**Background**

Nurseries and town gardeners protect young trees from frost by winding straw rope round the trunk. By hand this is slow, and the turns come out loose or uneven. A start-up wants to put a portable, battery-powered trunk wrapping machine into the hands of its first contractors before next winter. The trees are already planted and have crowns.

**Goals**

- Wrap trunks of 75 to 100 mm with 10 mm straw rope, turn against turn, at a rope pull of up to 30 N.
- Cover at least 550 mm of trunk in one setting, within 4 minutes of clamping.
- Carry a 2 kg coil on its card core, nominally 15 mm in the bore and 135 mm long.
- Complete 20 such wraps on one charge.
- Let two people fit it to a tree and take it off without tools.

**Constraints**

- Volume: 50 machines a year.
- Mass: at most 18 kg without rope.
- Height: at most 1,000 mm. Everything that moves stays within 600 mm of the trunk's centre, because the trees stand in rows.
- Supply: 24 V, with winding drives rated at 50 W in total.
- The machine must stay on the trunk when power fails, and must not cut or crush the bark.
- The operator stands clear of moving parts. Stopping the winding must reach performance level d of ISO 13849-1, from the operator's place and at the machine.
- Use is outdoors in late autumn, in rain, dust and light frost, with loose straw about.
- The maker has a general machine shop, and suppliers for castings, forgings, sheet metal, welding, moulding, printing, gears, springs, rubber, surface treatment, electronics and catalogue parts.

**Design reasoning**

**What the tree and the rope ask for**

A crowned tree can't pass through a closed ring, so the machine must open sideways. Rope lies on a 100 mm trunk at a radius of 55 mm, so 30 N needs 1.65 N·m. Covering 550 mm takes 55 turns. With its coil the machine weighs about 18.3 kg, or 180 N, and hangs on bark.

**Design decisions**

1. **Clamp still and orbit the rope.** A carriage that climbs the trunk would need traction for 180 N on bark throughout the wrap. Instead, two grippers clamp the trunk 840 mm apart, and a column carries coil and rope guide round it between them.

2. **Two tracks, 730 mm apart.** About 85 N orbits some 0.23 m outside its support rollers: 20 N·m. On one track, a shoe spanning 120° at 116 mm radius has a 58 mm base, so its rollers would see 345 N. The upper track takes the same moment with about 27 N.

3. **A gate below, an open arc above.** Both bead rails span 270°, which opens 2 × 97.5 × sin 45° = 138 mm. The lower ring's ends reach on under the gate and leave 2 × 97.5 × sin 36.3° = 115 mm for the trunk. Each shoe spans 120° and bridges the 90° gap. Above, eight followers run in a groove, and at least three stay in it. Below, the drive needs an endless gear, so a lift-out gate closes ring and teeth. Leaving it open would need two synchronised pinions, set wider apart than the gap. Two sprung taper bolts, drawn by finger pins, lock the gate without tools.

4. **V-jaws on opposed threads.** A right- and left-hand Tr12×3 screw closes both jaws equally, which centres the trunk on the orbit axis and keeps the rope's lever constant. At 300 N a jaw, each straight flank presses with 300 / (2 × cos 59°) = 290 N. A 100 mm trunk meets the curved tips at 45°, with 300 / (2 × cos 45°) = 212 N. Four rubber-lined flanks at a friction of 0.6 then hold 510 N per gripper. The 7075 arm, 19.86 × 8 mm, sees 300 × 115 / 526 = 66 MPa from clamping.

5. **Grip drive.** The motor gives 1.5 N·m. At 33% efficiency the screw makes 2π × 1.5 × 0.33 / 0.003 = 1,037 N. Friction in the bar's bushes leaves an estimated 590 to 645 N for both jaws, against 600 needed. The single-start thread holds without power.

6. **Orbit drive.** A 40 W worm motor of 1 N·m turns a 17-tooth pinion, a 40-tooth idler and the fixed 144-tooth gear: 1 × 144/17 × 0.95 = 8 N·m. Rope and rolling need about 2.7. The worm holds the column when stopped. Weight rollers run on the rim; hold-down and guide rollers run in a groove under the ring, and the guide rollers keep the gears' centre distance.

7. **Lift drive.** Gearing the lift to the orbit would fix the pitch and make the column orbit backwards on each return, so the lift has its own 10 W motor. That turns a Tr20×4 screw at 60 rpm: 4 mm/s, rated 400 N, for a carriage of about 0.4 kg. A 10 mm pitch at 17.5 orbits a minute uses 2.9 mm/s. The screw is also the column, held by two 6002 bearings at each end.

8. **Rope tension at the carriage.** A brake on the coil would pull harder as the coil shrinks. A sprung shoe instead presses the rope against the tube's wall with 43 N; two rubbing sides at a friction of 0.35 give 30 N from any coil. The coil's felt brake only stops it running on.

9. **Three batteries and no crossing cable.** A lead from the ground would wind round the trunk, and a slip ring would have to open with the gate. The platform carries 24 V, 3 Ah, and each gripper its own 0.75 Ah. Radio links them.

10. **Parking.** With the upper jaws open, the tree holds neither the upper gripper nor the column's top. So a hand-turned screw first lifts a platter under the gripper and a spigot into its base, so that the upper arm carries it, and a roller under the platform comes down on the lower cover's back wall. In the orbit that roller is set 1.6 mm clear.

**Making, at 50 a year**

- Platform, upper arm, handles, gripper bases, covers, sliders, blocks and brackets: 6061, milled. The platform is 21 mm thick; its pockets open downward, so that it is their roof.
- Lower ring (7075) and upper arc (6061): turned whole from tube, then opened on the mill. Gate: milled from 7075.
- Bead rails: 304, turned from plate.
- Gears: C45, hobbed. Saddle and drive plate: S355.
- Jaws, keepers, gibs and drawer lids: laser cut, then machined where they fit.
- Guard, tray, battery lid and drawers: PA12 powder, which needs no mould.
- Coil pin, idler stud, parking screw, gate bolts, rope shoe and its knob: turned 304. Slippers and gate bushes: phosphor bronze.
- Bought: motors, lead screws, bars, bearings, packs, switches, safety radio, hexagon keys, fasteners.

**Assembly and service**

1. Build sliders, screw, bar, blocks and motor as a cartridge, and lower it into its base.
2. Lay each bead rail in its shoe and close it with the keeper.
3. Fit lift motor, screw, guide rod, carriage and the upper arm with its handles. Let the rod's retaining compound set with the column upright.
4. Add coil pin, ring with gate, gear, roller brackets, orbit drive, printed covers and saddle.
5. Screw the lower gripper's cover to the saddle from inside, then close it with the rest of that gripper. Join the upper gripper and arc to the upper rail.
6. Plug in the gripper leads with the drawers open, lay them in slit seals, and slide the drawers home, each with its hexagon key in the lug.

The upper limit switch's lead runs through the hollow guide rod; most of the platform's other leads lie in its channels and pockets. Packs and boards come out without parting the column from its tracks.

**Check against the brief**

- Trunks of 75 to 100 mm: met; the liners take 68 to 110. Turn against turn: to be tested; the pitch must be set to the rope's true thickness.
- Rope pull of up to 30 N: met by the drives; by the shoe, to be tested. A spring of 1.1 mm wire would press with 29 N, for a pull of only 20. The shoe's has 1.2 mm wire and 8.5 coils of 8.5 mm mean diameter: 70,000 × 1.2⁴ / (8 × 8.5³ × 8.5) = 3.48 N/mm. Pressed by 12.5 mm it puts 43 N on the rope, and 2 × 0.35 × 43 = 30 N. The pull is to be measured, as friction and squeeze are guesses. The lock screw can go 4 mm deeper, for about 40 N, but that takes away the travel for threading. Drawing the knob right back presses the spring by 16.5 mm and takes 43 × 16.5 / 12.5 = 57 N, to be tried with cold hands.
- 550 mm in one setting: met; carriage travel is 628 mm between the stops, and about 617 between the limit switches.
- 4 minutes: met, if the carriage is returned before clamping; 55 / 17.5 = 3.1 minutes. The return takes 550 / 4 = 138 s.
- 2 kg coil: to be tested. The pin carries the weight, but with the carriage low the funnel's mouth is 109 mm from the pin's axis, so the coil must stay under 218 mm across; the buyer must be asked for its size. The fit of card cores on the 15 mm pin is to be tried too.
- 20 wraps a charge: at rated currents a wrap takes 2.3 A × 24 V × 3.1 min = 2.9 Wh and the carriage's return 0.6, so 20 wraps take 70 of the 72 Wh, without the electronics. Not shown, then; the draw is to be measured, also in frost, and a larger pack fitted if it falls short. Each grip motor takes at most 0.2 Wh a wrap from its pack's 18.
- No tools: met; gate and parking screw are worked by hand. So is the rope shoe, but against 57 N that is still to be tried. Fitting by two people is to be tested. So that the machine isn't dropped, each of them has a handle under one side of the upper arm. By the masses of the pieces, the centre of mass when parked lies an estimated 185 mm from the orbit axis and 0.3 m up; with a full coil it lies at (16.3 × 185 + 2 × 381) / 18.3 = 206 mm. The grips reach from 134 to 234 mm at a height of 0.76 m, so the machine hangs from them nearly upright. They orbit with the arm, 16 mm outside the carriage's tube holder.
- Mass of 18 kg: the budget is 14.5 kg and the sum of the pieces about 16.4, with the handset; to be weighed. By that sum the limit is kept by 1.6 kg, but the budget is missed by 1.9 kg, so it must be raised or pieces lightened.
- Height: met, 888 of 1,000 mm. Swept radius: met, 381 + 127 = 508 of 600 mm.
- 24 V and 50 W: met, 40 + 10 W.
- Holding without power: met by the self-locking screws, whose 33% efficiency is under 50%; grip on wet bark is to be tested.
- Bark: to be tested. 290 N on a liner 6 mm wide is the harshest contact at 300 N a jaw, but the motor's current limit allows 435 N. The clamping current must be set by measured jaw force.
- Level d: the radio's relays are rated for it, and there are stop buttons on handset and platform. The platform's orbits at about 0.75 m/s, near the ground, so a stop within safe reach must be added at the machine. The whole chain is still to be validated. The grippers' own cut-off is not rated; they stay clamped. As a closing jaw can catch a hand during fitting, this need is missed: the cut-off must be rated too, to a level set by a risk assessment; that may cost room in the drawers. It still leaves a caught hand clamped, and the motor opens the jaws only with the gate shut. So a lug on the back of each gripper's drawer holds the 3 mm hexagon key that turns the grip screw through the cover.
- Rain and frost: to be tested. The gripper boxes have open slots, so their electronics sit in sealed drawers. Dust and straw: to be tested too; the ring gear is covered only under the platform and may need a wiper.

**Weak spots still open**

- The 6 mm guide rod bows about 5 mm at mid height under 33 N. This turns the rope tube by about 9° but leaves the pitch alone; if the rope then lies unevenly, the rod must be thicker.
- The two tracks are joined only through the trunk. The upper arm may leave the gap an estimated 2.8 mm low; its flared mouths catch 4.2.
- The grip motor has no sure margin: at its rated torque the two jaws may get 10 N less than the 600 wanted. Its current limit allows half as much torque again, so the clamping current must make this up.
- The rope tube starts 151 mm above the lower base, so the trunk's foot stays bare; whether it may is a question for the buyer.
- The coil pin's end passes 40 mm above the level of that base, so rough ground needs clearing.

The model that follows still has the unrated jaw cut-off, and no stop within safe reach at the machine; both must be changed before its release to contractors.

design.py (build123d, millimetres) builds the pieces and their assembly, and ends with product, the parts list, where each made piece names the folder of its shop programs. Part 1 of 5:

FILE: design.py
"""Tree trunk wrapping machine: two grippers clamp the trunk, and a column with a rope guide orbits it on two beaded tracks."""
import functools
import math
from collections import namedtuple

from build123d import *


UP, DOWN = (0, 0, 1), (0, 0, -1)
FAR, NEAR = (0, 1, 0), (0, -1, 0)
OUTWARD, INWARD = (1, 0, 0), (-1, 0, 0)
ON_BASE = (Align.CENTER, Align.CENTER, Align.MIN)


def polar(radius, angle, centre=(0, 0)):
    return centre[0] + radius * math.cos(math.radians(angle)), centre[1] + radius * math.sin(math.radians(angle))


def both(*values):
    return [side * value for value in values for side in (1, -1)]


def circle_of(radius, angles, z, centre=(0, 0)):
    return [(*polar(radius, angle, centre), z) for angle in angles]


def level(spots, z):
    return [(spot[0], spot[1], z) for spot in spots]


# ---------------------------------------------------------------- Holes and fits
# A set of like holes: they start at the spots and run along way. d is the thread's size for tapped, countersunk and counterbored holes.
Holes = namedtuple("Holes", "kind d depth way spots through sink", defaults=(False, 0))
PITCH = {2.5: 0.45, 3: 0.5, 4: 0.7, 5: 0.8, 10: 1.5, 12: 1.75}  # ISO metric coarse
CLEARANCE = {2.5: 2.9, 3: 3.4, 4: 4.5}
COUNTERBORE = {2.5: 5.3, 3: 6.4, 4: 7.5}  # for ISO 4762 heads, after DIN 974; a wall of 0.8 stays in the corner posts and the rings
COUNTERSINK = 2.24  # ISO 10642 head, times the thread
CORE_EXTRA = 2  # pitches of core hole beyond a blind thread
PILOT_UNDER, PILOT_EXTRA = 0.2, 0.6  # the drilled hole before a reamer: so much smaller and deeper
LEAD_IN, GUIDE_SINK = 0.4, 1  # a guide hole is countersunk, so that its pin finds it by hand
EDGE = 0.3  # the tracks' turned edges are broken
DOWEL_PRESS, DOWEL_SLIP = 0.02, 0.03  # a dowel is fast in one piece and slides into the other
BEARING_PRESS, SHAFT_SLIP = 0.01, 0.02  # a pressed ring's interference; a sliding shaft's play
CORNER_R, SMALL_CORNER_R = 5.5, 3.5  # inside corners
SQUARE = (45, 135, 225, 315)

# ---------------------------------------------------------------- Gears: module 1.5, 20 degrees
MODULE, PRESSURE_ANGLE, BACKLASH = 1.5, 20, 0.15
GRIP_TEETH, RING_TEETH, GATE_TEETH, IDLER_TEETH, ORBIT_TEETH = 24, 144, 29, 40, 17
LIFT_PINION_TEETH, LIFT_GEAR_TEETH = 30, 40
GEAR_FACE = 6


def centres(a, b):
    return MODULE * (a + b) / 2


def tip_radius(teeth):
    return MODULE * (teeth + 2) / 2


# ---------------------------------------------------------------- Bought parts: catalogue sizes
SCREW_BEARING, SPOOL_BEARING, SMALL_BEARING = (15, 32, 9), (12, 28, 8), (8, 19, 6)  # 6002, 6001, 698
ROLLER, FOLLOWER = (5, 13, 4), (3, 8, 4)  # 695 and 693, which run on their outer rings
BAR_BUSH, ROD_BUSH = (12, 14, 12), (6, 8, 10)
REED_D, REED_L = 4, 15
MAGNET_D, MAGNET_L, LIMIT_MAGNET_D, LIMIT_MAGNET_L = 5, 3, 6, 6
BOND_GAP = 0.1
PLANET_D = 36  # gearbox diameter
PLANET_MOTOR = 35.8  # motor diameter
PLANET_GEAR = 39.5  # gearbox length, longer with each stage
PLANET_CAN = 57  # motor length behind it
PLANET_ENC = 14  # encoder's sealed cap behind the motor
PLANET_SHAFT = 8  # shaft diameter
PLANET_FLAT = 7  # shaft thickness at the flat
PLANET_CUT = 15  # length of the flat
PLANET_E = 20  # shaft length from the front face
PLANET_BOSS = 22  # centring boss diameter
PLANET_BH = 2.5  # centring boss height
PLANET_PCD = 28  # bolt circle
PLANET_N = 4  # tapped holes
PLANET_MS = 3  # thread of the holes
PLANET_DEEP = 7  # depth of the holes
PARALLEL_KEY_B = 4  # width
PARALLEL_KEY_H = 4  # height
PARALLEL_KEY_L = 10  # length over the round ends
PARALLEL_KEY_CHAMFER = 0.2  # chamfer of the long edges
MOTOR_D, MOTOR_L, MOTOR_PILOT, MOTOR_PILOT_H, MOTOR_CIRCLE, MOTOR_SHAFT, MOTOR_OUT, MOTOR_FLAT = 34, 60, 16, 2, 26, 6, 18, 5.5  # the lift motor
MOTOR_FLAT_L, MOTOR_THREAD, MOTOR_CAP_H, MOTOR_BOSS_D, MOTOR_BOSS_H = 15, 7, 4, 15, 3
WORM_BOX, WORM_END, WORM_CAN_D, WORM_CAN_L, WORM_ENCODER_L = (58, 40, 33), 18, 31.5, 57, 10  # the 58 x 40 gearbox with the long 40 W motor
WORM_SHAFT, WORM_OUT, WORM_FLAT, WORM_FLAT_L, WORM_BUSH, WORM_THREAD = 8, 15, 7, 12, (13, 1), 6
WORM_SPOTS = [(x, y) for x in (-13, 35) for y in both(15)]
GRIP_PACK, GRIP_PACK_R, MAIN_PACK = (39, 47, 36.4), 2, (136, 69, 20)  # a stack of seven flat cells, and seven round ones in a row, each with its protection board
PACK_LEAD, PACK_CHARGE = (-14, 32), (12, 32)  # where the gripper pack's two leads leave it, as x and z
WAVE_T, LARGE_WASHER, SHIM_RING_T = 0.5, (4.3, 12, 1), 0.5
LEAD_BUSH, SEAL_BUSH = (2.6, 4, 3, 6, 0.8), (3.6, 6, 4, 9, 1)  # bore, outside, length, and the flange's diameter and thickness
RECEIVER, RECEIVER_SPOTS, RECEIVER_THREAD = (88, 52, 32), [(x, 0) for x in both(36)], 7
HANDSET, HANDSET_AT, HANDSET_STOP_X, HANDSET_OPEN_X = (150, 45, 22), (500, 180), -54, 60
INSERT_D, INSERT_L = 4, 4  # brass, M3
KNOB_THREAD, KNOB_L, KNOB_D, KNOB_H = 5, 10, 20, 4  # DIN 653
SMALL_NECK, LARGE_NECK, PANEL_PLAY, PANEL_NUT_H = 12, 16, 0.2, 2.5  # M12x1 and M16x1
ANTENNA_BASE, ANTENNA_STUB = (22, 13), (7, 27)
BOARD_L, BOARD_W, BOARD_T, BOARD_R, BOARD_HOLE = 60, 64, 1.6, 2, 3.2
# The board's keyed sockets as x, y and height: battery (JST VH), stop loop (JST NV, whose wider pitch takes no VH plug), two motors, three switches, programming, the receiver; and the radio's U.FL
SOCKETS = {"J1": (-2, -26.5, 11), "J2": (9, -26.5, 11), "J3": (24.5, 14, 7), "J4": (24.5, -5, 7), "J5": (-4, 28, 6), "J6": (4, 28, 6), "J7": (12, 28, 6),
           "J8": (-15.5, 27.8, 4.3), "J9": (-26, -12, 6), "radio": (-23, -2.5, 3.1)}
BOARD_SPOTS = [(x, y) for x in both(26) for y in both(28)]
GRIP_BOARD_L, GRIP_BOARD_W, GRIP_BOARD_SPOTS = 39, 62, [(x, y) for x in both(15.5) for y in both(27)]
# The gripper board's keyed sockets: battery, main switch, motor, two switches, programming; and the radio's U.FL
GRIP_SOCKETS = {"J1": (-15.5, -18, 7), "J2": (-15.5, -9, 7), "J3": (-15.5, 13, 7), "J5": (-7, 27.5, 6), "J6": (0.5, 27.5, 6), "J8": (15.5, -17, 4.3), "radio": (13.5, -2.5, 3.1)}

# ---------------------------------------------------------------- Gripper: origin in the middle of the box's lower front edge
BOX_X, BOX_DEPTH, BOX_LENGTH, BOX_H, BASE_H = 98, 126, 302, 48, 15
POST_D, POST_INSET = 8, 3
POST_SPOTS = [(x, y) for x in (POST_INSET, BOX_DEPTH - POST_INSET) for y in both(BOX_LENGTH / 2 - POST_INSET)]
MOUTH_L, MOUTH_H = 286, 26
GROOVE_X, GROOVE_W, GROOVE_DEPTH = 17, 17, 3
WALL, FLOOR, WELL_X, RELIEF_FROM, RELIEF_TO = 4, 3, 38, 46, 142
RELIEF_H = BASE_H - GROOVE_DEPTH - FLOOR
PAD_T, PAD_X, PAD_Y = 6, 60, 55  # the lower cover is thicker under the saddle
RIB_HALF, RIB_FRONT, RIB_BACK, RIB_SCREW_X, BAR_SLOT_PLAY = 8, 27, 56, (9, 52), 0.1  # the cover's rib stands on the base and steadies the bar's middle
COVER_H = BOX_H - BASE_H
JAW_T, JAW_Z, JAW_Y, JAW_ARM_W = 8, 16, 74, 20
TRUNK_X = 0
JAW_HEAD_L, NOTCH_FLOOR, NOTCH_DEPTH, JAW_REACH = 82, 41, 34, 50
GRIP_SHUT, GRIP_OPEN = -24, 35
TANG_END, TANG_PLAY, JAW_SCREW_Y = 48, 0.14, 5
TIP_FROM, TIP_R = 24, 28  # a flank curves away toward its tip, so that trunks up to 110 across meet a face and no corner
# Rubber of 90 Shore A lies between two lips in a groove along each flank, and grips trunks from 68 across
LINER_W, LINER_PROUD, LINER_SUNK, LINER_FROM, LINER_END_D = 6, 2.5, 1.5, 7, 16
SLIPPER_L, SLIPPER_PLAY, SLIPPER_SIDE_PLAY, TOE_T, TOE_W = 24, 0.05, 0.4, 1.4, 2.8
GIB_X, GIB_W, GIB_L, GIB_T, GIB_Y, GIB_SCREW_X, GIB_SCREW_STEP = 5.5, 14, 100, 2, 88, 11, 30  # laps over a slipper's toe, so that the jaws carry the machine without lifting
GIB_Z = BASE_H - GROOVE_DEPTH + TOE_T + 2 * SLIPPER_PLAY
GIB_SEATS = [(GIB_X - 0.5, GROOVE_X + CORNER_R, y - GIB_L / 2 - CORNER_R - 1, y + GIB_L / 2 + CORNER_R + 1) for y in both(GIB_Y)]
GIB_SPOTS = [(GIB_SCREW_X, y) for y in (-GIB_SCREW_STEP, 0, GIB_SCREW_STEP)]
DRAIN_D, WELL_DRAIN_D, WELL_DRAIN_SPOTS = 3, 6, [(x, y) for x, half in ((47, 30), (47, 110), (95, 140)) for y in both(half)]
SLIDER_HALF, SLIDER_TOP, SLIDER_NECK_X, SLIDER_STEP_X, SLIDER_BACK, SLIDER_BOTTOM = 14, 41.5, 33, 52, 78, 12.4
SLIDER_TAIL = JAW_Y + GRIP_SHUT - RIB_HALF  # the tails meet the rib when the jaws are shut
BAR_X, BAR_Z, BAR_SEAT, BAR_L = 42, 32.5, 6, 257
GRIP_SCREW_X, GRIP_Z, GRIP_SCREW_D, GRIP_LEAD, GRIP_END_PLAY = 65, 24, 12, 3, 0.2  # Tr12x3
RELEASE_KEY, RELEASE_DEPTH, RELEASE_HOLE = 3, 5, 6  # a hexagon key through the far wall turns the screw without power
RELEASE_ARMS, RELEASE_LUG, RELEASE_AT, RELEASE_GRIP = (63, 20), (8, 24, 8), (BOX_DEPTH + 4, -124, 22), 3.2  # that key's place is a lug behind the drawer, whose hole grips its corners
GRIP_NUT_D, GRIP_NUT_L, NUT_FLAT, NUT_FLAT_L = 20, 24, 1, 4.2
GRIP_MOTOR_X = GRIP_SCREW_X + centres(GRIP_TEETH, GRIP_TEETH)
BLOCK_Y = JAW_Y + GRIP_OPEN + SLIDER_HALF
BLOCK_T, BLOCK_FLANGE_T, BLOCK_FRONT, BLOCK_FOOT, BLOCK_BACK, BLOCK_FLANGE_END = 8, 5, 32, 39, 79.5, 120
BLOCK_SCREW_X, BLOCK_DOWEL_X = (46, 76), (53, 69)
GRIP_MOTOR_Y = BLOCK_Y + BLOCK_T - BLOCK_FLANGE_T
GRIP_MOTOR_END_Y = GRIP_MOTOR_Y - PLANET_GEAR - PLANET_CAN - PLANET_ENC
GRIP_HUB_D, GRIP_HUB_L, GRIP_GEAR_GAP = 18, 7, 0.5
OPEN_SENSOR_X, OPEN_SENSOR_Z = 73, 37
# A sealed drawer holds pack and board, and slides in through the box's back wall. Its rooms as x0, x1, y0, y1
SHELL_T, PANEL_T, DRAWER_TOP, DRAWER_NEAR, DRAWER_FAR, DRAWER_PLAY = 1.6, 3, 41, -133.5, 12, 0.4
DRAWER_ROOM = (82, BOX_DEPTH - PANEL_T, -125.5, -13.5)
ANTENNA_ROOM = (107.5, DRAWER_ROOM[1], DRAWER_ROOM[3] - SHELL_T, DRAWER_FAR - SHELL_T)
DRAWER_X, DRAWER_FLOOR, HEADER_W, HEADER_H = DRAWER_ROOM[0] - SHELL_T, FLOOR + SHELL_T, 8, 11
HEADERS = [(DRAWER_X, BOX_DEPTH, DRAWER_NEAR, DRAWER_ROOM[2]), (DRAWER_X, ANTENNA_ROOM[0], DRAWER_ROOM[3], DRAWER_ROOM[3] + HEADER_W)]  # they take the lid's screws
WINDOW = (BOX_DEPTH - 2 * WALL, BOX_DEPTH + WALL, DRAWER_NEAR - DRAWER_PLAY, DRAWER_FAR + DRAWER_PLAY)
FLANGE_OUT, FLANGE_Z, DRAWER_FLANGE_T = 9, 9, 2.5  # a strip along the panel's foot is screwed to the base
DRAWER_SPOTS = [(BOX_DEPTH, y, FLANGE_Z) for y in (DRAWER_NEAR - 5, DRAWER_FAR + 5)]
GASKET_T, GASKET_SQUEEZE, DRAWER_LID_T, COLLAR_D = 2, 0.6, 2, 6.4  # the lid seats on three collars
DRAWER_LID_Z, DRAWER_LID_SPOTS = DRAWER_TOP + GASKET_T - GASKET_SQUEEZE, [(85, -129.5), (121, -129.5), (103, -9.5)]
LEAD_SEAL_AT, LEAD_SEAL, LEAD_SEAL_LIP, SLIT_W = (91, -9.5), (14, 4, 9), 1.5, 0.5  # slit rubber: the leads are laid in from above, with their plugs on
LEAD_SEAL_HOLES = {"motor": (2.5, 3.5), "switches": (-3, 2.6)}  # as x and diameter
GRIP_BOARD_AT, GRIP_PACK_AT, PACK_RIB_H, STUD_D, STUD_H, STUD_PILOT_L = (102.5, -45), (102.5, -101.8), 20, 7, 5, 5.6
GRIP_BOARD_Z, GRIP_STUD_SPOTS = DRAWER_FLOOR + STUD_H, [(GRIP_BOARD_AT[0] + x, GRIP_BOARD_AT[1] + y) for x, y in GRIP_BOARD_SPOTS]
GRIP_ANTENNA_AT = (BOX_DEPTH, 0, 26)
GRIP_SWITCH_AT, GRIP_SOCKET_AT = (BOX_DEPTH, -46, 30), (BOX_DEPTH, -25, 30)
LEAD_WAY_W, LEAD_WAY_DEPTH = 3, 1.4  # switch leads lie in grooves and holes that are filled with silicone
OPEN_LEAD_WAY = [(83, -142), (83, -2)]
COVER_DOWEL_SPOTS = [(BOX_DEPTH / 2, y) for y in both((BOX_LENGTH - WALL) / 2)]

# ---------------------------------------------------------------- Tracks: origin on the orbit axis
RING_R, BORE_R, RING_Z, RING_H, RING_HALF = 120, 97.5, 65, 18.5, 135
FLANGE_R, FLANGE_T, RIM_R, RIM_STEP = 116, 3, 115, 0.5
WEB_R, WEB_H, ARC_WEB_H = 103.5, 8.5, 9  # thick enough for the rail's screws
BEAD_R, BEAD_D, NECK_T = 110, 11, 6
TRACK_SPACING = 730
BEAD_Z = RING_Z + RING_H + WEB_H + NECK_T / 2
UPPER_ARC_Z = BEAD_Z + TRACK_SPACING + NECK_T / 2
UPPER_BOX_Z = UPPER_ARC_Z + ARC_WEB_H + FLANGE_T
TRACK_W = FOLLOWER[1] + 0.2
GUIDE_R, GUIDE_DEPTH = 114, 3.5  # a groove all round under ring and gate
FOLLOWER_R, FOLLOWER_ROOF, UPPER_NECK_UNDER, MOUTH_FLARE, MOUTH_ANGLE = 109, 1.5, 4, 0.35, 4  # a groove under the upper bead, whose mouths widen so much a degree
GATE_BORE_R, SEAM, GATE_SEAM = 99, 0.1, 0.35  # the seams of gear and gate, in degrees
GATE_H, GATE_HALF = RING_H - RIM_STEP, 180 - RING_HALF - GATE_SEAM
RAIL_SCREW_R, RAIL_SCREW_ANGLES, RAIL_DOWEL_ANGLES = 101, [29 * (k - 4.5) for k in range(10)], both(58)
RING_GEAR_T, RING_GEAR_BORE_R, SPIGOT_H, SPIGOT_PLAY, GEAR_SCREW_R = 5, 99, 1.5, 0.04, 102.5
GATE_GEAR_HALF = 180 * GATE_TEETH / RING_TEETH
RING_GEAR_HALF = 180 - GATE_GEAR_HALF - SEAM / 2
GEAR_SCREW_ANGLES, GATE_SCREW_ANGLES, GATE_DOWEL_ANGLES = both(36, 66, 96, 124), [0, *both(27)], both(20)
TONGUE_R, TONGUE_H, TONGUE_ROOM_R, TONGUE_ROOM_ANGLE = GUIDE_R - TRACK_W / 2, 7, 113, 9  # the ring's ends reach under the gate
GATE_PIN_R, GATE_PIN_ANGLE, GATE_PIN, GATE_PIN_NOSE, GATE_PIN_PLAY = 103.5, 38.6, (4, 14), 3, 0.1
TONGUE_SCREW_ANGLE = 137.7
# A sprung bolt in each end of the gate wedges into a bronze bush in the ring. Sizes along it count from the ring's end
BOLT_R, BOLT_Z, BOLT_D, BOLT_PLAY, BOLT_REACH, BOLT_BACK, BOLT_TAPER, BOLT_TRAVEL, BOLT_OVERRUN = 109, 12, 6, 0.03, 4.5, 21, 7, 5.5, 0.8
BOLT_PIN_D, BOLT_PIN_L, BOLT_PIN_IN, BOLT_PIN_AT, BOLT_SLOT_W = 3, 22, 2, 17.5, 3.7  # a finger draws the bolt back by this pin
BOLT_SPRING_D, BOLT_WIRE, BOLT_COILS, BOLT_FREE, BOLT_FITTED = 5.6, 0.6, 10, 21.5, 14.5  # 6 N shut, 11 N drawn back
BUSH_D, BUSH_L, BOLT_MAGNET_D, BOLT_MAGNET_L = 8, 5.5, 3, 8
GATE_GAP = BOLT_R * math.tan(math.radians(GATE_SEAM))
# A reed switch behind each bush closes only when the magnet in its bolt's nose is home; the leads run under the ring to the saddle
GATE_SWITCH_R, GATE_SWITCH_ANGLE, GATE_SWITCH_TOP, RING_WAY_W, RING_WAY_DEPTH, GATE_LEAD_ANGLE = 106.5, 129.8, 17, 2, 1.6, 3.5
GATE_LEAD_AT = polar(GEAR_SCREW_R, GATE_LEAD_ANGLE)
GATE_LEAD_WAY = [(x, GATE_LEAD_AT[1]) for x in (GATE_LEAD_AT[0] - BOX_X, 87)]
SADDLE_HALF, SADDLE_SCREW_ANGLES, SADDLE_RIB_R, SADDLE_FOOT_R, SADDLE_FOOT_T = 25, [0, *both(7, 22)], 106, 112, 5.5
SADDLE_H = RING_Z - RING_GEAR_T - BOX_H
SADDLE_FOOT = [(102, -40), (115, -40), (145, -19), (145, 19), (115, 40), (102, 40)]
SADDLE_FOOT_SPOTS, SADDLE_DOWEL_SPOTS = [(x, y) for x, half in ((115, 27), (138, 14)) for y in both(half)], [(122, y) for y in both(15)]
ARC_SCREW_R, ARC_SCREW_ANGLES, ARC_DOWEL_ANGLES = 110, both(7, 20), both(13.5)
INDEX_ANGLE, INDEX_MAGNET_Z, INDEX_SENSOR_R = 18, 12, 126

# ---------------------------------------------------------------- Platform and upper arm: origin on the orbit axis, in their undersides
ARM_T, ARM_W, SHOE_R, SHOE_HALF = 21, 150, 104.5, 60
DISC_X, DISC_D, UPPER_ARM_END = 381, 254, 280
PLATFORM_Z = BEAD_Z - ARM_T / 2
UPPER_ARM_Z = PLATFORM_Z + TRACK_SPACING
HORN_R = 124  # wide enough for the weight rollers
RACE_R, RACE_LIP = BEAD_D / 2 + 1, 15  # the rollers keep the race clear of the bead; it bears only while the machine is carried
FLARE_ANGLE, FLARE_THROAT_R, FLARE_RUN_OUT = 7, 6.4, 2  # the race's conical mouths
# Under load the upper arm comes out of the gap up to 2.8 below its rail, so its race lies higher: it is 3.5 clear above the bead, and its mouths catch 4.2
Race = namedtuple("Race", "rise mouth_r")
LOWER_RACE, UPPER_RACE = Race(0, 8), Race(2.5, 7.2)
KEEPER_T, KEEPER_R, KEEPER_RIM, KEEPER_W, KEEPER_PLAY = 4, 127, 115, 143.6, 0.2
KEEPER_SCREW_R, KEEPER_SCREW_ANGLES = 121.5, both(12, 33)
FOLLOWER_ANGLES, FOLLOWER_PIN_L, FOLLOWER_SPACER_L = both(28, 38, 48, 57), 12, 3  # three at least stay in the upper groove while the gap passes
WEIGHT_ANGLES, WEIGHT_R, WEIGHT_PIN_L, WEIGHT_ROOM_H = both(53), RING_R - ROLLER[2], 8, 12  # these roll on the rim of ring and gate
WEIGHT_Z, WEIGHT_ROOM = RING_Z + GATE_H + ROLLER[1] / 2 - PLATFORM_Z, (112, RING_R + SHIM_RING_T, -10, 10)
# Two brackets under the platform, each with a guide roller in the ring's groove and a roller under the groove's roof
BRACKET_ANGLE, BRACKET_FACE, BRACKET_SEAT, BRACKET_BACK, BRACKET_Y, BRACKET_H, BRACKET_RELIEF = 18, 121.5, 127.5, 143, (-4.5, 16.5), 29.5, 2
BRACKET_TOE_X, BRACKET_TOE_Y, BRACKET_TOE_Z, GUIDE_Y = 110, 8.5, RING_Z - 1.3 - PLATFORM_Z, 12.5
BRACKET_SCREW_AT, BRACKET_DOWEL_SPOTS = (135.5, 6), [(131, -1), (139.5, 13)]
HOLD_PLAY, HOLD_PIN_L, HOLD_X, GUIDE_PIN_L = 0.1, 16, GUIDE_R - ROLLER[2] / 2, 10
HOLD_Z = RING_Z + GUIDE_DEPTH - HOLD_PLAY - ROLLER[1] / 2 - PLATFORM_Z
# While the upper gripper is open, a third bracket's roller stands on the lower cover's back wall and carries the platform's overhang.
# In the orbit it passes clear of the cover, also when the platform sags under a full coil
REST_ANGLE, REST_X, REST_GAP, REST_PIN_L = 4.5, 218, 1.6, 20
REST_FACE, REST_SEAT, REST_BACK, REST_Y, REST_H, REST_ARM_H = 225, 239, 261, (-11, 6.5), 34, 16
REST_SCREW_AT, REST_DOWEL_SPOTS = (252, -2), [(243, -7), (257.5, 3)]
REST_Z = BOX_H + REST_GAP + SMALL_BEARING[1] / 2 - PLATFORM_Z
# The parking screw raises a platter under the upper gripper's centre of mass, and a spigot into its base
PARK_X, PARK_THREAD, PARK_LIFT, PARK_RUN_OUT, PLATTER_D, PLATTER_T, PARK_SPIGOT_D, PARK_SPIGOT_L = 136, 10, 10.5, 3, 36, 3, 8, 7
PARK_SEAT = UPPER_BOX_Z - UPPER_ARM_Z - PARK_LIFT - PLATTER_T
PARK_SENSOR_X, PARK_SENSOR_Y, PARK_SLOT_W, PARK_SLOT_Z = 41, -12.5, REED_D + 2 * BOND_GAP, 10.5
POCKET_DEPTH, WORM_POCKET_DEPTH, CHANNEL_DEPTH, CHANNEL_W, CHANNEL_END = 18, 19, 8, 7, 270
SCREW_X, ROD_OFFSET, ROD_D, ROD_BORE, ROD_SEAT, ROD_SLIP = 205, 32, 6, 2, 10, 0.016  # the rod is ground to f7
ROD_X = SCREW_X + ROD_OFFSET
ROD_L = TRACK_SPACING - ARM_T + 2 * ROD_SEAT - 1
LIFT_MOTOR_X, MOTOR_FLOOR = SCREW_X - centres(LIFT_PINION_TEETH, LIFT_GEAR_TEETH), 5
BOSS_D, BOSS_H = 52, 21
BOSS_SPIGOT_D, BOSS_SPIGOT_L, BOSS_SCREW_R, BOSS_THROAT_D, LIMIT_OFFSET = 36, 9, 21.5, 28, 21
SPACER_D, SPACER_BORE, SPACER_L = 20, SCREW_BEARING[0] + 0.2, BOSS_H + BOSS_SPIGOT_L - 2 * SCREW_BEARING[2]
# Pockets and cable ways as x0, x1, y0, y1
WORM_POCKET, LIFT_LEAD_AT = (141.5, 272, 26.5, 73), (162, 25)
PLATFORM_POCKETS = [(156, 168, 19.5, 40), (244, 262, -32, 4), (265, 281, -12, 40), (250, 325, 28, 40), (170, 262, -70, -40), (309, 453, 31.5, 94.5),
                    (311.5, 450.5, -102, -30), (284, 349, -25, 22), (324, 336, -45, 45), (413, 497, -23, 25), (282, 297, -72, -32), (250, 325, 45, 57)]
RIM_WALL, RIM_POCKETS = 4, [(300, 460, 101, 130), (300, 460, -130, -105), (469, 510, 33, 100), (474, 510, -100, -29)]  # cut off by the disc's rim
UPPER_ARM_POCKETS = [(142, 230, 33, 70), (142, 230, -70, -33), (158, 175, -28, 28), (248, 275, -70, 70)]
# Two people carry the parked machine by handles under the upper arm's sides, above its centre of mass
HANDLE_X, HANDLE_Y, HANDLE_SPAN, HANDLE_H, HANDLE_W, HANDLE_T, HANDLE_EDGE = 184, 66, 112, 57, 12, 14, 4
CAP_T, CAP_W, CAP_RUN, CAP_PLAY, CAP_SCREW_Y, CAP_CHANNEL = 3, 56, 12, 0.3, 23, 5
CAP_SEAL_T, CAP_SEAL_SQUEEZE = 1, 0.2

# ---------------------------------------------------------------- Lift
LIFT_SCREW_D, LIFT_LEAD = 20, 4  # Tr20x4
THREAD_Z, THREAD_L = PLATFORM_Z + ARM_T + BOSS_H, TRACK_SPACING - ARM_T - 2 * BOSS_H
JOURNAL_L, GEAR_SEAT_D, GEAR_SEAT_L, END_THREAD_L, END_NUT_H, END_WASHER_T = BOSS_H + BOSS_SPIGOT_L - 0.5, 12, 19, 9, 6, 2.5  # M12x1.25
LIFT_HUB_D, LIFT_HUB_L, LIFT_GEAR_DROP = 20, 13, 1
KEY_SEAT, KEYWAY_TO = 2.5, 7.8  # DIN 6885
PINION_HUB_D, PINION_HUB_L = 16, 6
CARRIAGE_Z, CARRIAGE_H, CARRIAGE_W, CARRIAGE_FRONT, CARRIAGE_BACK = 372.5, 29, 34, -17, 38
LIFT_NUT_D, LIFT_NUT_L = 26, 26
STOP_PIN_D, STOP_PIN_L, STOP_PIN_OUT, STOP_PIN_AT = 4, 20, 10, (12.5, 13.5)  # keeps the funnel off the platform
LOWER_MAGNET_L = 10  # stands out under the carriage, so that the lower limit switch closes before that pin meets the boss
HOLDER_GAP, HOLDER_W, HOLDER_FRONT, HOLDER_SLOT, TUBE_Y = 5, 21, -16, 7, -35
HOLDER_SCREW_X, TUBE_SCREW_X = (-11, 32), (0, 22)
TUBE_D, TUBE_BORE, TUBE_FRONT, TUBE_L, TUBE_SPIGOT_D, TUBE_SPIGOT_L = 15, 12, -37, 85, 14, 2.5
FUNNEL_D, FUNNEL_FLAT_D, FUNNEL_L, FUNNEL_T = 85, 19, 18, 1
TUBE_MOUTH_R, FUNNEL_RIM_R = 0.9, 0.4  # the rope runs over these edges
# A sprung shoe closes to 2 from the tube's wall. It presses with 26 N there and with 43 N on a rope of 10 that it squeezes to 7, which drags 30 N at any height and from any coil
DRAG_X, DRAG_D, DRAG_L, DRAG_NOSE_R, DRAG_HEAD_D, DRAG_HEAD_T, DRAG_GUIDE_D, DRAG_TRAVEL, DRAG_SEAT_Y = 20.5, 8, 24, 3, 10, 1.5, 7, 9, -15
DRAG_SPRING_D, DRAG_WIRE, DRAG_COILS, DRAG_FREE, DRAG_FITTED, DRAG_SCREW, DRAG_SCREW_L = 9.7, 1.2, 8.5, 32, 24.5, 12, 6
PULL_D, PULL_T, PULL_STEM_D, PULL_STEM_L, PULL_THREAD, PULL_THREAD_L, PULL_RUN_OUT = 16, 3, 5.5, 20, 4, 7, 1.2  # a knob draws the shoe back to 11, for threading
LIFT_LOW, LIFT_HIGH = THREAD_Z + STOP_PIN_OUT - CARRIAGE_Z, THREAD_Z + THREAD_L - CARRIAGE_H - CARRIAGE_Z

# ---------------------------------------------------------------- Orbit drive
IDLER_ANGLE, WORM_ANGLE = 7, 55
IDLER_AT = polar(centres(RING_TEETH, IDLER_TEETH), IDLER_ANGLE)
WORM_AT = polar(centres(IDLER_TEETH, ORBIT_TEETH), WORM_ANGLE, IDLER_AT)
PLATE_T, PLATE_DROP, SHIM_D, SHIM_T, STUD_HEAD_T, STUD_DRAW = 4, 15, 11, 1, 1.5, 0.3
PLATE_Z = PLATFORM_Z - PLATE_DROP - PLATE_T
IDLER_Z = PLATE_Z - SHIM_T - GEAR_FACE
PLATE_OUTLINE = [(144, -35), (158, -35), (202, 28), (202, 73), (128, 73), (135, 55.5), (114, 45), (121, 20), (123, -15), (144, -20)]
PLATE_POST_SPOTS, PINION_WINDOW_D = [(151, -29), (175, 21), (138, 66)], 29
ORBIT_HUB_D, ORBIT_HUB_L, ORBIT_PINION_Z = 20, 5.5, IDLER_Z - 2

# ---------------------------------------------------------------- Spool pin and its drag brake
PIN_D, PIN_H = 15, 156
PIN_SEAT_L, PIN_FLAT_L, PIN_FLAT, PIN_THREAD_D, PIN_END_L, PIN_THREAD_L = 28, 9.5, 5, 10, 32, 20
BRAKE_D, BRAKE_PLATE_T, BRAKE_PLATE_BORE, BRAKE_SCREW_R, FELT_T, BRAKE_DISC_T = 52, 3, 23, 20, 2, 4
SPRING_D, SPRING_WIRE, SPRING_COILS, SPRING_FREE, SPRING_FITTED = 16, 1.2, 4, 30, 18.5  # 16 N and 0.1 N m: only keeps the coil from running on
# A key in the pin's far side: the coil stands on its foot, its edge bites the core, and its sprung finger hooks over the top
SPOOL_KEY_ANGLE, SPOOL_KEY_T, SPOOL_KEY_Z, SPOOL_KEY_BACK, SPOOL_KEY_L = 60, 3, 8, 2.5, 148
SPOOL_FOOT_R, SPOOL_FOOT_H, SPOOL_EDGE_R, SPOOL_EDGE_H, FINGER_R, FINGER_W, FINGER_ROOT, BARB_R, BARB_H = 22, 3, 8.7, 25, 7.3, 3, 38, 9, 139
PIN_SHOULDER, SPOOL_SEAT_PLAY = 2 * SPOOL_BEARING[2], 0.2  # the spring draws the bearings down on the brake plate

# ---------------------------------------------------------------- Printed covers under the platform
EAR_D, EAR_T = 11, 4
GUARD_R, GUARD_END, GUARD_DEPTH, GUARD_NEAR, GUARD_KNEE, GUARD_FLOOR_Y = 122, 273, 29.5, -38, 21.5, -22
GUARD_LIP_R, GUARD_LIP_DROP, BLISTER_D, BLISTER_H = 107, 21, 35, 3  # between the brackets the floor reaches under the ring gear's teeth and covers the idler's mesh
GUARD_SPOTS = [(160, -43), (278, -26), (278, 62)]
TRAY_L, TRAY_NEAR, TRAY_FAR, TRAY_DEPTH, TRAY_WALL, TRAY_R, TRAY_STUD_D, TRAY_STUD_H, TRAY_PILOT, TRAY_PILOT_L = 152, 28, 98, 36, 2.5, 8, 7, 7.5, 2.3, 8.6
TRAY_WING, WING_R = (409, 503, -26.5, 31.5), 4  # holds the receiver
TRAY_SPOTS, WING_SPOT = [(DISC_X + x, y) for x in both(81) for y in (62, 83)], (468, -32)
MAIN_BOARD_AT, MAIN_RECEIVER_AT, TRAY_DRAIN_AT, PANEL_Z = (342, 63), (456, 2.5), (432, 45), -18
MAIN_BOARD_SPOTS = [(MAIN_BOARD_AT[0] - y, MAIN_BOARD_AT[1] + x) for x, y in BOARD_SPOTS]
MAIN_SWITCH_AT, MAIN_SOCKET_AT = [(x, TRAY_FAR, PANEL_Z) for x in (417, 439)]
SNOUT_D, SNOUT_L = 30.5, 20  # holds the stop button's head out beyond the disc's rim
STOP_AT = (390, TRAY_FAR + SNOUT_L, PANEL_Z)
MAIN_ANTENNA_AT = (DISC_X + TRAY_L / 2, 46, PANEL_Z)
MAIN_PACK_Y, LID_L, LID_W = -66, 144, 77
LID_SPOTS = [(DISC_X + x, y) for x in both(75) for y in (-45, -78)]
SHELL_SPOTS = [*GUARD_SPOTS, *TRAY_SPOTS, WING_SPOT, *LID_SPOTS]

# ---------------------------------------------------------------- Hole sets, each in its piece's coordinates
BLOCK_MID = BLOCK_Y + BLOCK_T / 2
BASE_BLOCK_SCREWS = Holes("countersunk", 4, FLOOR, UP, [(x, y, 0) for y in both(BLOCK_MID) for x in BLOCK_SCREW_X], True)
BASE_BLOCK_DOWELS = Holes("reamed", 3 - DOWEL_PRESS, FLOOR, UP, [(x, y, 0) for y in both(BLOCK_MID) for x in BLOCK_DOWEL_X], True)
BASE_COVER_DOWELS = Holes("reamed", 2 + DOWEL_SLIP, 4, DOWN, level(COVER_DOWEL_SPOTS, BASE_H))
BASE_RIB_SCREWS = Holes("countersunk", 4, BASE_H, UP, [(x, 0, 0) for x in RIB_SCREW_X], True)
BASE_DRAWER_SCREWS = Holes("tapped", 3, WALL, INWARD, DRAWER_SPOTS, True)
BASE_HOLES = [BASE_BLOCK_SCREWS, BASE_BLOCK_DOWELS, BASE_COVER_DOWELS, BASE_RIB_SCREWS, BASE_DRAWER_SCREWS,
              Holes("tapped", 3, 11, DOWN, level(POST_SPOTS, BASE_H)),
              Holes("tapped", 3, GIB_Z - RELIEF_H, DOWN, [(x, middle + y, GIB_Z) for middle in both(GIB_Y) for x, y in GIB_SPOTS], True),
              Holes("drilled", WELL_DRAIN_D, FLOOR, UP, level(WELL_DRAIN_SPOTS, 0), True),
              Holes("guide", PARK_SPIGOT_D + 0.2, PARK_SPIGOT_L + 0.5, UP, [(PARK_X - BOX_X, 0, 0)]),
              Holes("tapped", 4, 8.5, UP, circle_of(ARC_SCREW_R, ARC_SCREW_ANGLES, 0, (-BOX_X, 0))),
              Holes("reamed", 3 + DOWEL_SLIP, 5.5, UP, circle_of(ARC_SCREW_R, ARC_DOWEL_ANGLES, 0, (-BOX_X, 0)))]
COVER_SCREWS = Holes("counterbored", 3, COVER_H, DOWN, level(POST_SPOTS, COVER_H), True, 2.5)
COVER_DOWELS = Holes("reamed", 2 + DOWEL_SLIP, 4.5, UP, level(COVER_DOWEL_SPOTS, 0))
COVER_RIB_SCREWS = Holes("tapped", 4, 11.5, UP, BASE_RIB_SCREWS.spots)
COVER_RELEASE = Holes("drilled", RELEASE_HOLE, WALL, NEAR, [(GRIP_SCREW_X, BOX_LENGTH / 2, GRIP_Z - BASE_H)], True)
COVER_HOLES = [COVER_SCREWS, COVER_DOWELS, COVER_RELEASE]
UPPER_COVER_HOLES = [*COVER_HOLES, COVER_RIB_SCREWS._replace(spots=COVER_RIB_SCREWS.spots[1:])]
COVER_SADDLE_SCREWS = Holes("countersunk", 4, PAD_T, UP, [(x - BOX_X, y, COVER_H - PAD_T) for x, y in SADDLE_FOOT_SPOTS], True)
COVER_SADDLE_DOWELS = Holes("reamed", 3 - DOWEL_PRESS, 4, DOWN, [(x - BOX_X, y, COVER_H) for x, y in SADDLE_DOWEL_SPOTS])
LOWER_COVER_HOLES = [*COVER_HOLES, COVER_RIB_SCREWS, COVER_SADDLE_SCREWS, COVER_SADDLE_DOWELS, Holes("drilled", LEAD_WAY_W, FLOOR, UP, level(GATE_LEAD_WAY[1:], COVER_H - FLOOR), True)]
DRAWER_LID_SCREWS = Holes("countersunk", 3, DRAWER_LID_T, DOWN, level(DRAWER_LID_SPOTS, DRAWER_LID_T), True)


def block_holes(side):
    """An end block's origin lies in its inner face; side is 1 at the far end of the box and -1 at the near end."""
    way = (0, side, 0)
    return [Holes("bored", BAR_BUSH[0], BAR_SEAT, way, [(BAR_X, 0, BAR_Z)]),
            Holes("bored", SMALL_BEARING[1] - BEARING_PRESS, SMALL_BEARING[2], way, [(GRIP_SCREW_X, 0, GRIP_Z)]),
            Holes("milled", SMALL_BEARING[1] - 3, BLOCK_T, way, [(GRIP_SCREW_X, 0, GRIP_Z)], True),
            Holes("tapped", 4, 10.5, UP, [(x, side * BLOCK_T / 2, FLOOR) for x in BLOCK_SCREW_X]),
            Holes("reamed", 3 + DOWEL_SLIP, 5.5, UP, [(x, side * BLOCK_T / 2, FLOOR) for x in BLOCK_DOWEL_X])]


GRIP_MOTOR_SCREWS = Holes("drilled", CLEARANCE[3], BLOCK_FLANGE_T, NEAR, [(x, BLOCK_T, z) for x, z, _ in circle_of(PLANET_PCD / 2, SQUARE, 0, (GRIP_MOTOR_X, GRIP_Z))], True)
DRIVE_BLOCK_HOLES = [*block_holes(1), GRIP_MOTOR_SCREWS, Holes("bored", PLANET_BOSS + 0.1, BLOCK_FLANGE_T, FAR, [(GRIP_MOTOR_X, BLOCK_T - BLOCK_FLANGE_T, GRIP_Z)], True)]
IDLE_BLOCK_HOLES = [*block_holes(-1), Holes("drilled", REED_D + BOND_GAP, BLOCK_T, NEAR, [(OPEN_SENSOR_X, 0, OPEN_SENSOR_Z)], True)]
JAW_SCREW_SPOTS = [(GROOVE_X + GROOVE_W / 2, y) for y in both(JAW_SCREW_Y)]


def slider_holes(side):
    """A slider's origin lies in the middle plane of its jaw's arm."""
    way, end, length = (0, -side, 0), side * SLIDER_HALF, SLIDER_HALF + SLIDER_TAIL
    return [Holes("reamed", BAR_BUSH[1], length, way, [(BAR_X, end, BAR_Z)], True),
            Holes("drilled", GRIP_SCREW_D + 1, 2 * SLIDER_HALF, way, [(GRIP_SCREW_X, end, GRIP_Z)], True),
            Holes("bored", GRIP_NUT_D, GRIP_NUT_L, way, [(GRIP_SCREW_X, end, GRIP_Z)]),
            Holes("flat", MAGNET_D + BOND_GAP, MAGNET_L, way, [(OPEN_SENSOR_X, end, OPEN_SENSOR_Z)]),
            Holes("tapped", 4, 10, UP, level(JAW_SCREW_SPOTS, JAW_Z + JAW_T)),
            Holes("tapped", 4, SLIDER_TOP - GRIP_Z - GRIP_NUT_D / 2 + 0.5, DOWN, [(GRIP_SCREW_X, end - side * GRIP_NUT_L / 2, SLIDER_TOP)], True)]


SLIPPER_T = JAW_Z - BASE_H + GROOVE_DEPTH - SLIPPER_PLAY
SLIPPER_SCREWS = Holes("countersunk", 4, SLIPPER_T, UP, level(JAW_SCREW_SPOTS, 0), True)
GIB_SCREWS = Holes("countersunk", 3, GIB_T, DOWN, level(GIB_SPOTS, GIB_T), True)
JAW_HOLES = [Holes("drilled", CLEARANCE[4], JAW_T, DOWN, level(JAW_SCREW_SPOTS, JAW_T / 2), True)]


def radial_hole(kind, d, depth, radius, angle, z, through=False):
    """A hole from a rim toward the orbit axis."""
    return Holes(kind, d, depth, (*polar(-1, angle), 0), circle_of(radius, [angle], z), through)


def hub_screw(size, hub_d, bore, z):
    return Holes("tapped", size, (hub_d - bore) / 2 + 0.6, INWARD, [(hub_d / 2, 0, z)], True)


GRIP_GEAR_SCREW = hub_screw(4, GRIP_HUB_D, PLANET_SHAFT, GEAR_FACE + GRIP_HUB_L / 2)
LIFT_PINION_SCREW = hub_screw(3, PINION_HUB_D, MOTOR_SHAFT, GEAR_FACE + PINION_HUB_L / 2)
ORBIT_PINION_SCREW = hub_screw(3, ORBIT_HUB_D, WORM_SHAFT, GEAR_FACE + ORBIT_HUB_L / 2)

RING_RAIL_SCREWS = Holes("counterbored", 2.5, RING_H + WEB_H, UP, circle_of(RAIL_SCREW_R, RAIL_SCREW_ANGLES, 0), True, 10)
RING_RAIL_DOWELS = Holes("reamed", 3 - DOWEL_PRESS, 5, DOWN, circle_of(RAIL_SCREW_R, RAIL_DOWEL_ANGLES, RING_H + WEB_H))
RING_MAGNET = radial_hole("drilled", MAGNET_D + BOND_GAP, MAGNET_L + 0.2, RING_R, INDEX_ANGLE, INDEX_MAGNET_Z)


def bolt_place(side):
    """On a bolt's axis at the ring's end, in the gate's coordinates; z runs into the gate, and x toward the orbit axis."""
    angle = side * (180 - RING_HALF)
    return Plane((*polar(BOLT_R, angle), BOLT_Z), x_dir=(*polar(-1, angle), 0), z_dir=(*polar(1, angle - side * 90), 0)).location


def along_bolt(kind, d, depth, place, start):
    return Holes(kind, d, depth, tuple(Plane(place).z_dir), [tuple((place * Pos(0, 0, start)).position)])


BOLT_PLACES, BOLT_BORE_L = [bolt_place(side) for side in (1, -1)], BOLT_BACK + BOLT_FITTED - PILOT_EXTRA - GATE_GAP
RING_BUSHES = [along_bolt("drilled", BUSH_D + BOND_GAP, BUSH_L, Rot(0, 0, 180) * place * Rot(180, 0, 0), 0) for place in BOLT_PLACES]
RING_SWITCHES = Holes("flat", REED_D + BOND_GAP, GATE_SWITCH_TOP, UP, circle_of(GATE_SWITCH_R, both(GATE_SWITCH_ANGLE), 0))
BOLT_MAGNET = Holes("drilled", BOLT_MAGNET_D + BOND_GAP, BOLT_MAGNET_L + 0.2, UP, [(0, 0, -BOLT_REACH)])
BOLT_PIN_HOLE = Holes("reamed", BOLT_PIN_D - DOWEL_PRESS, BOLT_D, INWARD, [(BOLT_D / 2, 0, BOLT_PIN_AT)], True)
RING_GATE_PINS = Holes("reamed", GATE_PIN[0] - DOWEL_PRESS, TONGUE_H, UP, circle_of(GATE_PIN_R, both(180 - GATE_PIN_ANGLE), 0), True)
TONGUE_SPOTS = circle_of(GEAR_SCREW_R, both(TONGUE_SCREW_ANGLE), 0)
RING_HOLES = [RING_RAIL_SCREWS, RING_RAIL_DOWELS, RING_MAGNET, RING_GATE_PINS, *RING_BUSHES, RING_SWITCHES,
              Holes("tapped", 2.5, TONGUE_H, UP, TONGUE_SPOTS, True),
              Holes("tapped", 2.5, 9, UP, circle_of(GEAR_SCREW_R, GEAR_SCREW_ANGLES, 0)),
              Holes("tapped", 4, 9, UP, circle_of(GEAR_SCREW_R, SADDLE_SCREW_ANGLES, 0))]
RING_GEAR_SCREWS = Holes("counterbored", 2.5, RING_GEAR_T, UP, circle_of(GEAR_SCREW_R, GEAR_SCREW_ANGLES, 0), True, 2.7)
RING_GEAR_END_SCREWS = Holes("counterbored", 2.5, RING_GEAR_T, UP, TONGUE_SPOTS, True, 1.6)
RING_GEAR_HOLES = [RING_GEAR_SCREWS, RING_GEAR_END_SCREWS, Holes("drilled", CLEARANCE[4], RING_GEAR_T, UP, circle_of(GEAR_SCREW_R, SADDLE_SCREW_ANGLES, 0), True),
                   Holes("drilled", LEAD_WAY_W, RING_GEAR_T, UP, [(*GATE_LEAD_AT, 0)], True)]
GATE_HOLES = [Holes("guide", GATE_PIN[0] + GATE_PIN_PLAY, GATE_PIN[1] - TONGUE_H + 0.5, UP, circle_of(GATE_PIN_R, both(GATE_PIN_ANGLE), TONGUE_H)),
              Holes("tapped", 2.5, 9, UP, circle_of(GEAR_SCREW_R, GATE_SCREW_ANGLES, 0)),
              Holes("reamed", 3 + DOWEL_SLIP, 3.5, UP, circle_of(GEAR_SCREW_R, GATE_DOWEL_ANGLES, 0))]
GATE_GEAR_SCREWS = Holes("counterbored", 2.5, RING_GEAR_T, UP, circle_of(GEAR_SCREW_R, GATE_SCREW_ANGLES, 0), True, 2.7)
GATE_GEAR_DOWELS = Holes("reamed", 3 - DOWEL_PRESS, RING_GEAR_T, UP, circle_of(GEAR_SCREW_R, GATE_DOWEL_ANGLES, 0), True)
SADDLE_SCREWS = Holes("counterbored", 4, SADDLE_H, UP, circle_of(GEAR_SCREW_R, SADDLE_SCREW_ANGLES, 0), True, 4.5)
SADDLE_HOLES = [SADDLE_SCREWS, Holes("tapped", 4, SADDLE_FOOT_T, UP, level(SADDLE_FOOT_SPOTS, 0), True),
                Holes("reamed", 3 + DOWEL_SLIP, SADDLE_FOOT_T, UP, level(SADDLE_DOWEL_SPOTS, 0), True), Holes("drilled", LEAD_WAY_W, SADDLE_H, UP, [(*GATE_LEAD_AT, 0)], True)]
ARC_SCREWS = Holes("countersunk", 4, FLANGE_T, UP, circle_of(ARC_SCREW_R, ARC_SCREW_ANGLES, ARC_WEB_H), True)
ARC_DOWELS = Holes("reamed", 3 - DOWEL_PRESS, FLANGE_T, UP, circle_of(ARC_SCREW_R, ARC_DOWEL_ANGLES, ARC_WEB_H), True)
ARC_RAIL_DOWELS = Holes("reamed", 3 - DOWEL_PRESS, 5, UP, circle_of(RAIL_SCREW_R, RAIL_DOWEL_ANGLES, 0))
ARC_HOLES = [ARC_SCREWS, ARC_DOWELS, ARC_RAIL_DOWELS, Holes("tapped", 2.5, 7.5, UP, circle_of(RAIL_SCREW_R, RAIL_SCREW_ANGLES, 0))]
LOWER_RAIL_DOWELS = Holes("reamed", 3 + DOWEL_SLIP, 3.5, UP, circle_of(RAIL_SCREW_R, RAIL_DOWEL_ANGLES, -NECK_T / 2))
LOWER_RAIL_HOLES = [LOWER_RAIL_DOWELS, Holes("tapped", 2.5, 3.7, UP, circle_of(RAIL_SCREW_R, RAIL_SCREW_ANGLES, -NECK_T / 2))]
UPPER_NECK_T = NECK_T / 2 + UPPER_NECK_UNDER
UPPER_RAIL_SCREWS = Holes("counterbored", 2.5, UPPER_NECK_T, UP, circle_of(RAIL_SCREW_R, RAIL_SCREW_ANGLES, -UPPER_NECK_UNDER), True, 2.7)
UPPER_RAIL_DOWELS = Holes("reamed", 3 + DOWEL_SLIP, UPPER_NECK_T, UP, circle_of(RAIL_SCREW_R, RAIL_DOWEL_ANGLES, -UPPER_NECK_UNDER), True)
UPPER_RAIL_HOLES = [UPPER_RAIL_SCREWS, UPPER_RAIL_DOWELS]

KEEPER_SCREWS = Holes("countersunk", 4, KEEPER_T, UP, circle_of(KEEPER_SCREW_R, KEEPER_SCREW_ANGLES, 0), True)
KEEPER_PINS = Holes("reamed", FOLLOWER[0] - DOWEL_PRESS, KEEPER_T, UP, circle_of(FOLLOWER_R, FOLLOWER_ANGLES, 0), True)  # only the upper keeper has the pins
KEEPER_HOLES = [KEEPER_SCREWS, KEEPER_PINS]
SHOE_SCREWS = Holes("tapped", 4, 9.5, UP, circle_of(KEEPER_SCREW_R, KEEPER_SCREW_ANGLES, KEEPER_T))
WEIGHT_PINS = [radial_hole("reamed", ROLLER[0] - DOWEL_PRESS, HORN_R - WEIGHT_ROOM[1] + 0.5, HORN_R, angle, WEIGHT_Z, True) for angle in WEIGHT_ANGLES]
BRACKET_PLACES = {side: Rot(0, 0, IDLER_ANGLE + side * BRACKET_ANGLE) for side in (1, -1)}


def bracket_holes(side):
    """A bracket's origin is the platform's, with +x through the roller under the groove's roof; side is 1 for the far one and -1 for the near one."""
    (x, y), pin_seat = BRACKET_SCREW_AT, GUIDE_PIN_L - FOLLOWER[2] - SHIM_RING_T
    return {"screw": Holes("counterbored", 4, BRACKET_H, UP, [(x, side * y, -BRACKET_H)], True, 9.5),
            "dowels": Holes("reamed", 3 - DOWEL_PRESS, 4.5, DOWN, [(x, side * y, 0) for x, y in BRACKET_DOWEL_SPOTS]),
            "guide": Holes("reamed", FOLLOWER[0] - DOWEL_PRESS, pin_seat, DOWN, [(math.sqrt(GUIDE_R ** 2 - GUIDE_Y ** 2), side * GUIDE_Y, BRACKET_TOE_Z)]),
            "hold": Holes("reamed", ROLLER[0] - DOWEL_PRESS, HOLD_X + HOLD_PIN_L - BRACKET_FACE, OUTWARD, [(BRACKET_FACE, 0, HOLD_Z)])}


REST_HOLES = {"screw": Holes("counterbored", 4, REST_H, UP, [(*REST_SCREW_AT, -REST_H)], True, 14),
              "dowels": Holes("reamed", 3 - DOWEL_PRESS, 4.5, DOWN, level(REST_DOWEL_SPOTS, 0)),
              "pin": Holes("reamed", SMALL_BEARING[0] - DOWEL_PRESS, REST_X + REST_PIN_L - REST_FACE, OUTWARD, [(REST_FACE, 0, REST_Z)])}
BRACKETS = [*[(place, bracket_holes(side)) for side, place in BRACKET_PLACES.items()], (Rot(0, 0, REST_ANGLE), REST_HOLES)]


def under_brackets(name):
    return [tuple((place * Pos(x, y)).position) for place, holes in BRACKETS for x, y, _ in holes[name].spots]


PLATFORM_BOSS_SCREWS = Holes("countersunk", 4, ARM_T, UP, circle_of(BOSS_SCREW_R, SQUARE, 0, (SCREW_X, 0)), True)
PLATFORM_MOTOR_SCREWS = Holes("countersunk", 3, MOTOR_FLOOR, UP, circle_of(MOTOR_CIRCLE / 2, SQUARE, 0, (LIFT_MOTOR_X, 0)), True)
BRAKE_ANGLES = (0, 120, 240)
PLATFORM_HOLES = [SHOE_SCREWS, *WEIGHT_PINS, PLATFORM_BOSS_SCREWS, PLATFORM_MOTOR_SCREWS,
                  Holes("tapped", 4, 11.5, UP, under_brackets("screw")), Holes("reamed", 3 + DOWEL_SLIP, 4, UP, under_brackets("dowels")),
                  Holes("drilled", SEAL_BUSH[1] + BOND_GAP, ARM_T - POCKET_DEPTH, DOWN, [(*LIFT_LEAD_AT, ARM_T)], True),
                  Holes("bored", BOSS_SPIGOT_D, BOSS_SPIGOT_L + 0.3, DOWN, [(SCREW_X, 0, ARM_T)]),
                  Holes("milled", BOSS_THROAT_D, ARM_T, DOWN, [(SCREW_X, 0, ARM_T)], True),
                  Holes("milled", MOTOR_D + 0.4, ARM_T - MOTOR_FLOOR, DOWN, [(LIFT_MOTOR_X, 0, ARM_T)]),
                  Holes("bored", MOTOR_PILOT + 0.05, MOTOR_FLOOR, DOWN, [(LIFT_MOTOR_X, 0, MOTOR_FLOOR)], True),
                  Holes("flat", ROD_D + BOND_GAP, ROD_SEAT, DOWN, [(ROD_X, 0, ARM_T)]),
                  Holes("drilled", LEAD_BUSH[1] + BOND_GAP, ARM_T - CHANNEL_DEPTH, DOWN, [(ROD_X, 0, ARM_T), (SCREW_X + LIMIT_OFFSET, 0, ARM_T)], True),
                  Holes("bored", SPOOL_BEARING[1], PIN_SHOULDER + SPOOL_SEAT_PLAY, UP, [(DISC_X, 0, 0)]),
                  Holes("milled", BRAKE_PLATE_BORE, PIN_SHOULDER + 1, UP, [(DISC_X, 0, 0)]),
                  Holes("milled", PIN_D + 0.4, ARM_T, UP, [(DISC_X, 0, 0)], True),
                  Holes("tapped", 3, 8.5, UP, circle_of(BRAKE_SCREW_R, BRAKE_ANGLES, 0, (DISC_X, 0))),
                  Holes("tapped", 4, 12.5, UP, level(PLATE_POST_SPOTS, 0)),
                  Holes("tapped", 4, 9.5, UP, level(SHELL_SPOTS, 0))]
ARM_BOSS_SCREWS = Holes("countersunk", 4, ARM_T - CAP_T, DOWN, circle_of(BOSS_SCREW_R, SQUARE, ARM_T - CAP_T, (SCREW_X, 0)), True)
PLATTER_RECESS = Holes("milled", PLATTER_D + 1, ARM_T - PARK_SEAT, DOWN, [(PARK_X, 0, ARM_T)])
HANDLE_SCREWS = Holes("countersunk", 4, ARM_T, DOWN, [(HANDLE_X + x, y, ARM_T) for y in both(HANDLE_Y) for x in both(HANDLE_SPAN / 2)], True)
HANDLE_THREADS = Holes("tapped", 4, 10.5, NEAR, [(x, 0, 0) for x in both(HANDLE_SPAN / 2)])
UPPER_ARM_HOLES = [SHOE_SCREWS, ARM_BOSS_SCREWS, HANDLE_SCREWS,
                   Holes("tapped", PARK_THREAD, PARK_SEAT - PARK_RUN_OUT, UP, [(PARK_X, 0, 0)], True),
                   PLATTER_RECESS,
                   Holes("flat", PARK_THREAD + 0.5, ARM_T - PARK_SEAT + PARK_RUN_OUT, DOWN, [(PARK_X, 0, ARM_T)]),
                   Holes("bored", BOSS_SPIGOT_D, BOSS_SPIGOT_L + 0.3, UP, [(SCREW_X, 0, 0)]),
                   Holes("milled", BOSS_THROAT_D, ARM_T - CAP_T, UP, [(SCREW_X, 0, 0)], True),
                   Holes("flat", ROD_D + BOND_GAP, ROD_SEAT, UP, [(ROD_X, 0, 0)]),
                   Holes("drilled", LEAD_BUSH[1] + BOND_GAP, ARM_T - CAP_T - CAP_CHANNEL, UP, [(ROD_X, 0, 0), (SCREW_X + LIMIT_OFFSET, 0, 0)], True),
                   Holes("tapped", 3, 8.5, DOWN, [(SCREW_X, y, ARM_T - CAP_T) for y in both(CAP_SCREW_Y)])]
CAP_SCREWS = Holes("countersunk", 3, CAP_T, DOWN, [(0, y, CAP_T) for y in both(CAP_SCREW_Y)], True)
BOSS_HOLES = [Holes("tapped", 4, 13.5, UP, circle_of(BOSS_SCREW_R, SQUARE, 0)), Holes("drilled", REED_D + BOND_GAP, 18, UP, [(LIMIT_OFFSET, 0, 0)])]
PLATE_POST_SCREWS = Holes("countersunk", 4, PLATE_T, UP, level(PLATE_POST_SPOTS, 0), True)
PLATE_MOTOR_SCREWS = Holes("countersunk", 4, PLATE_T, UP, [(WORM_AT[0] + x, WORM_AT[1] + y, 0) for x, y in WORM_SPOTS], True)
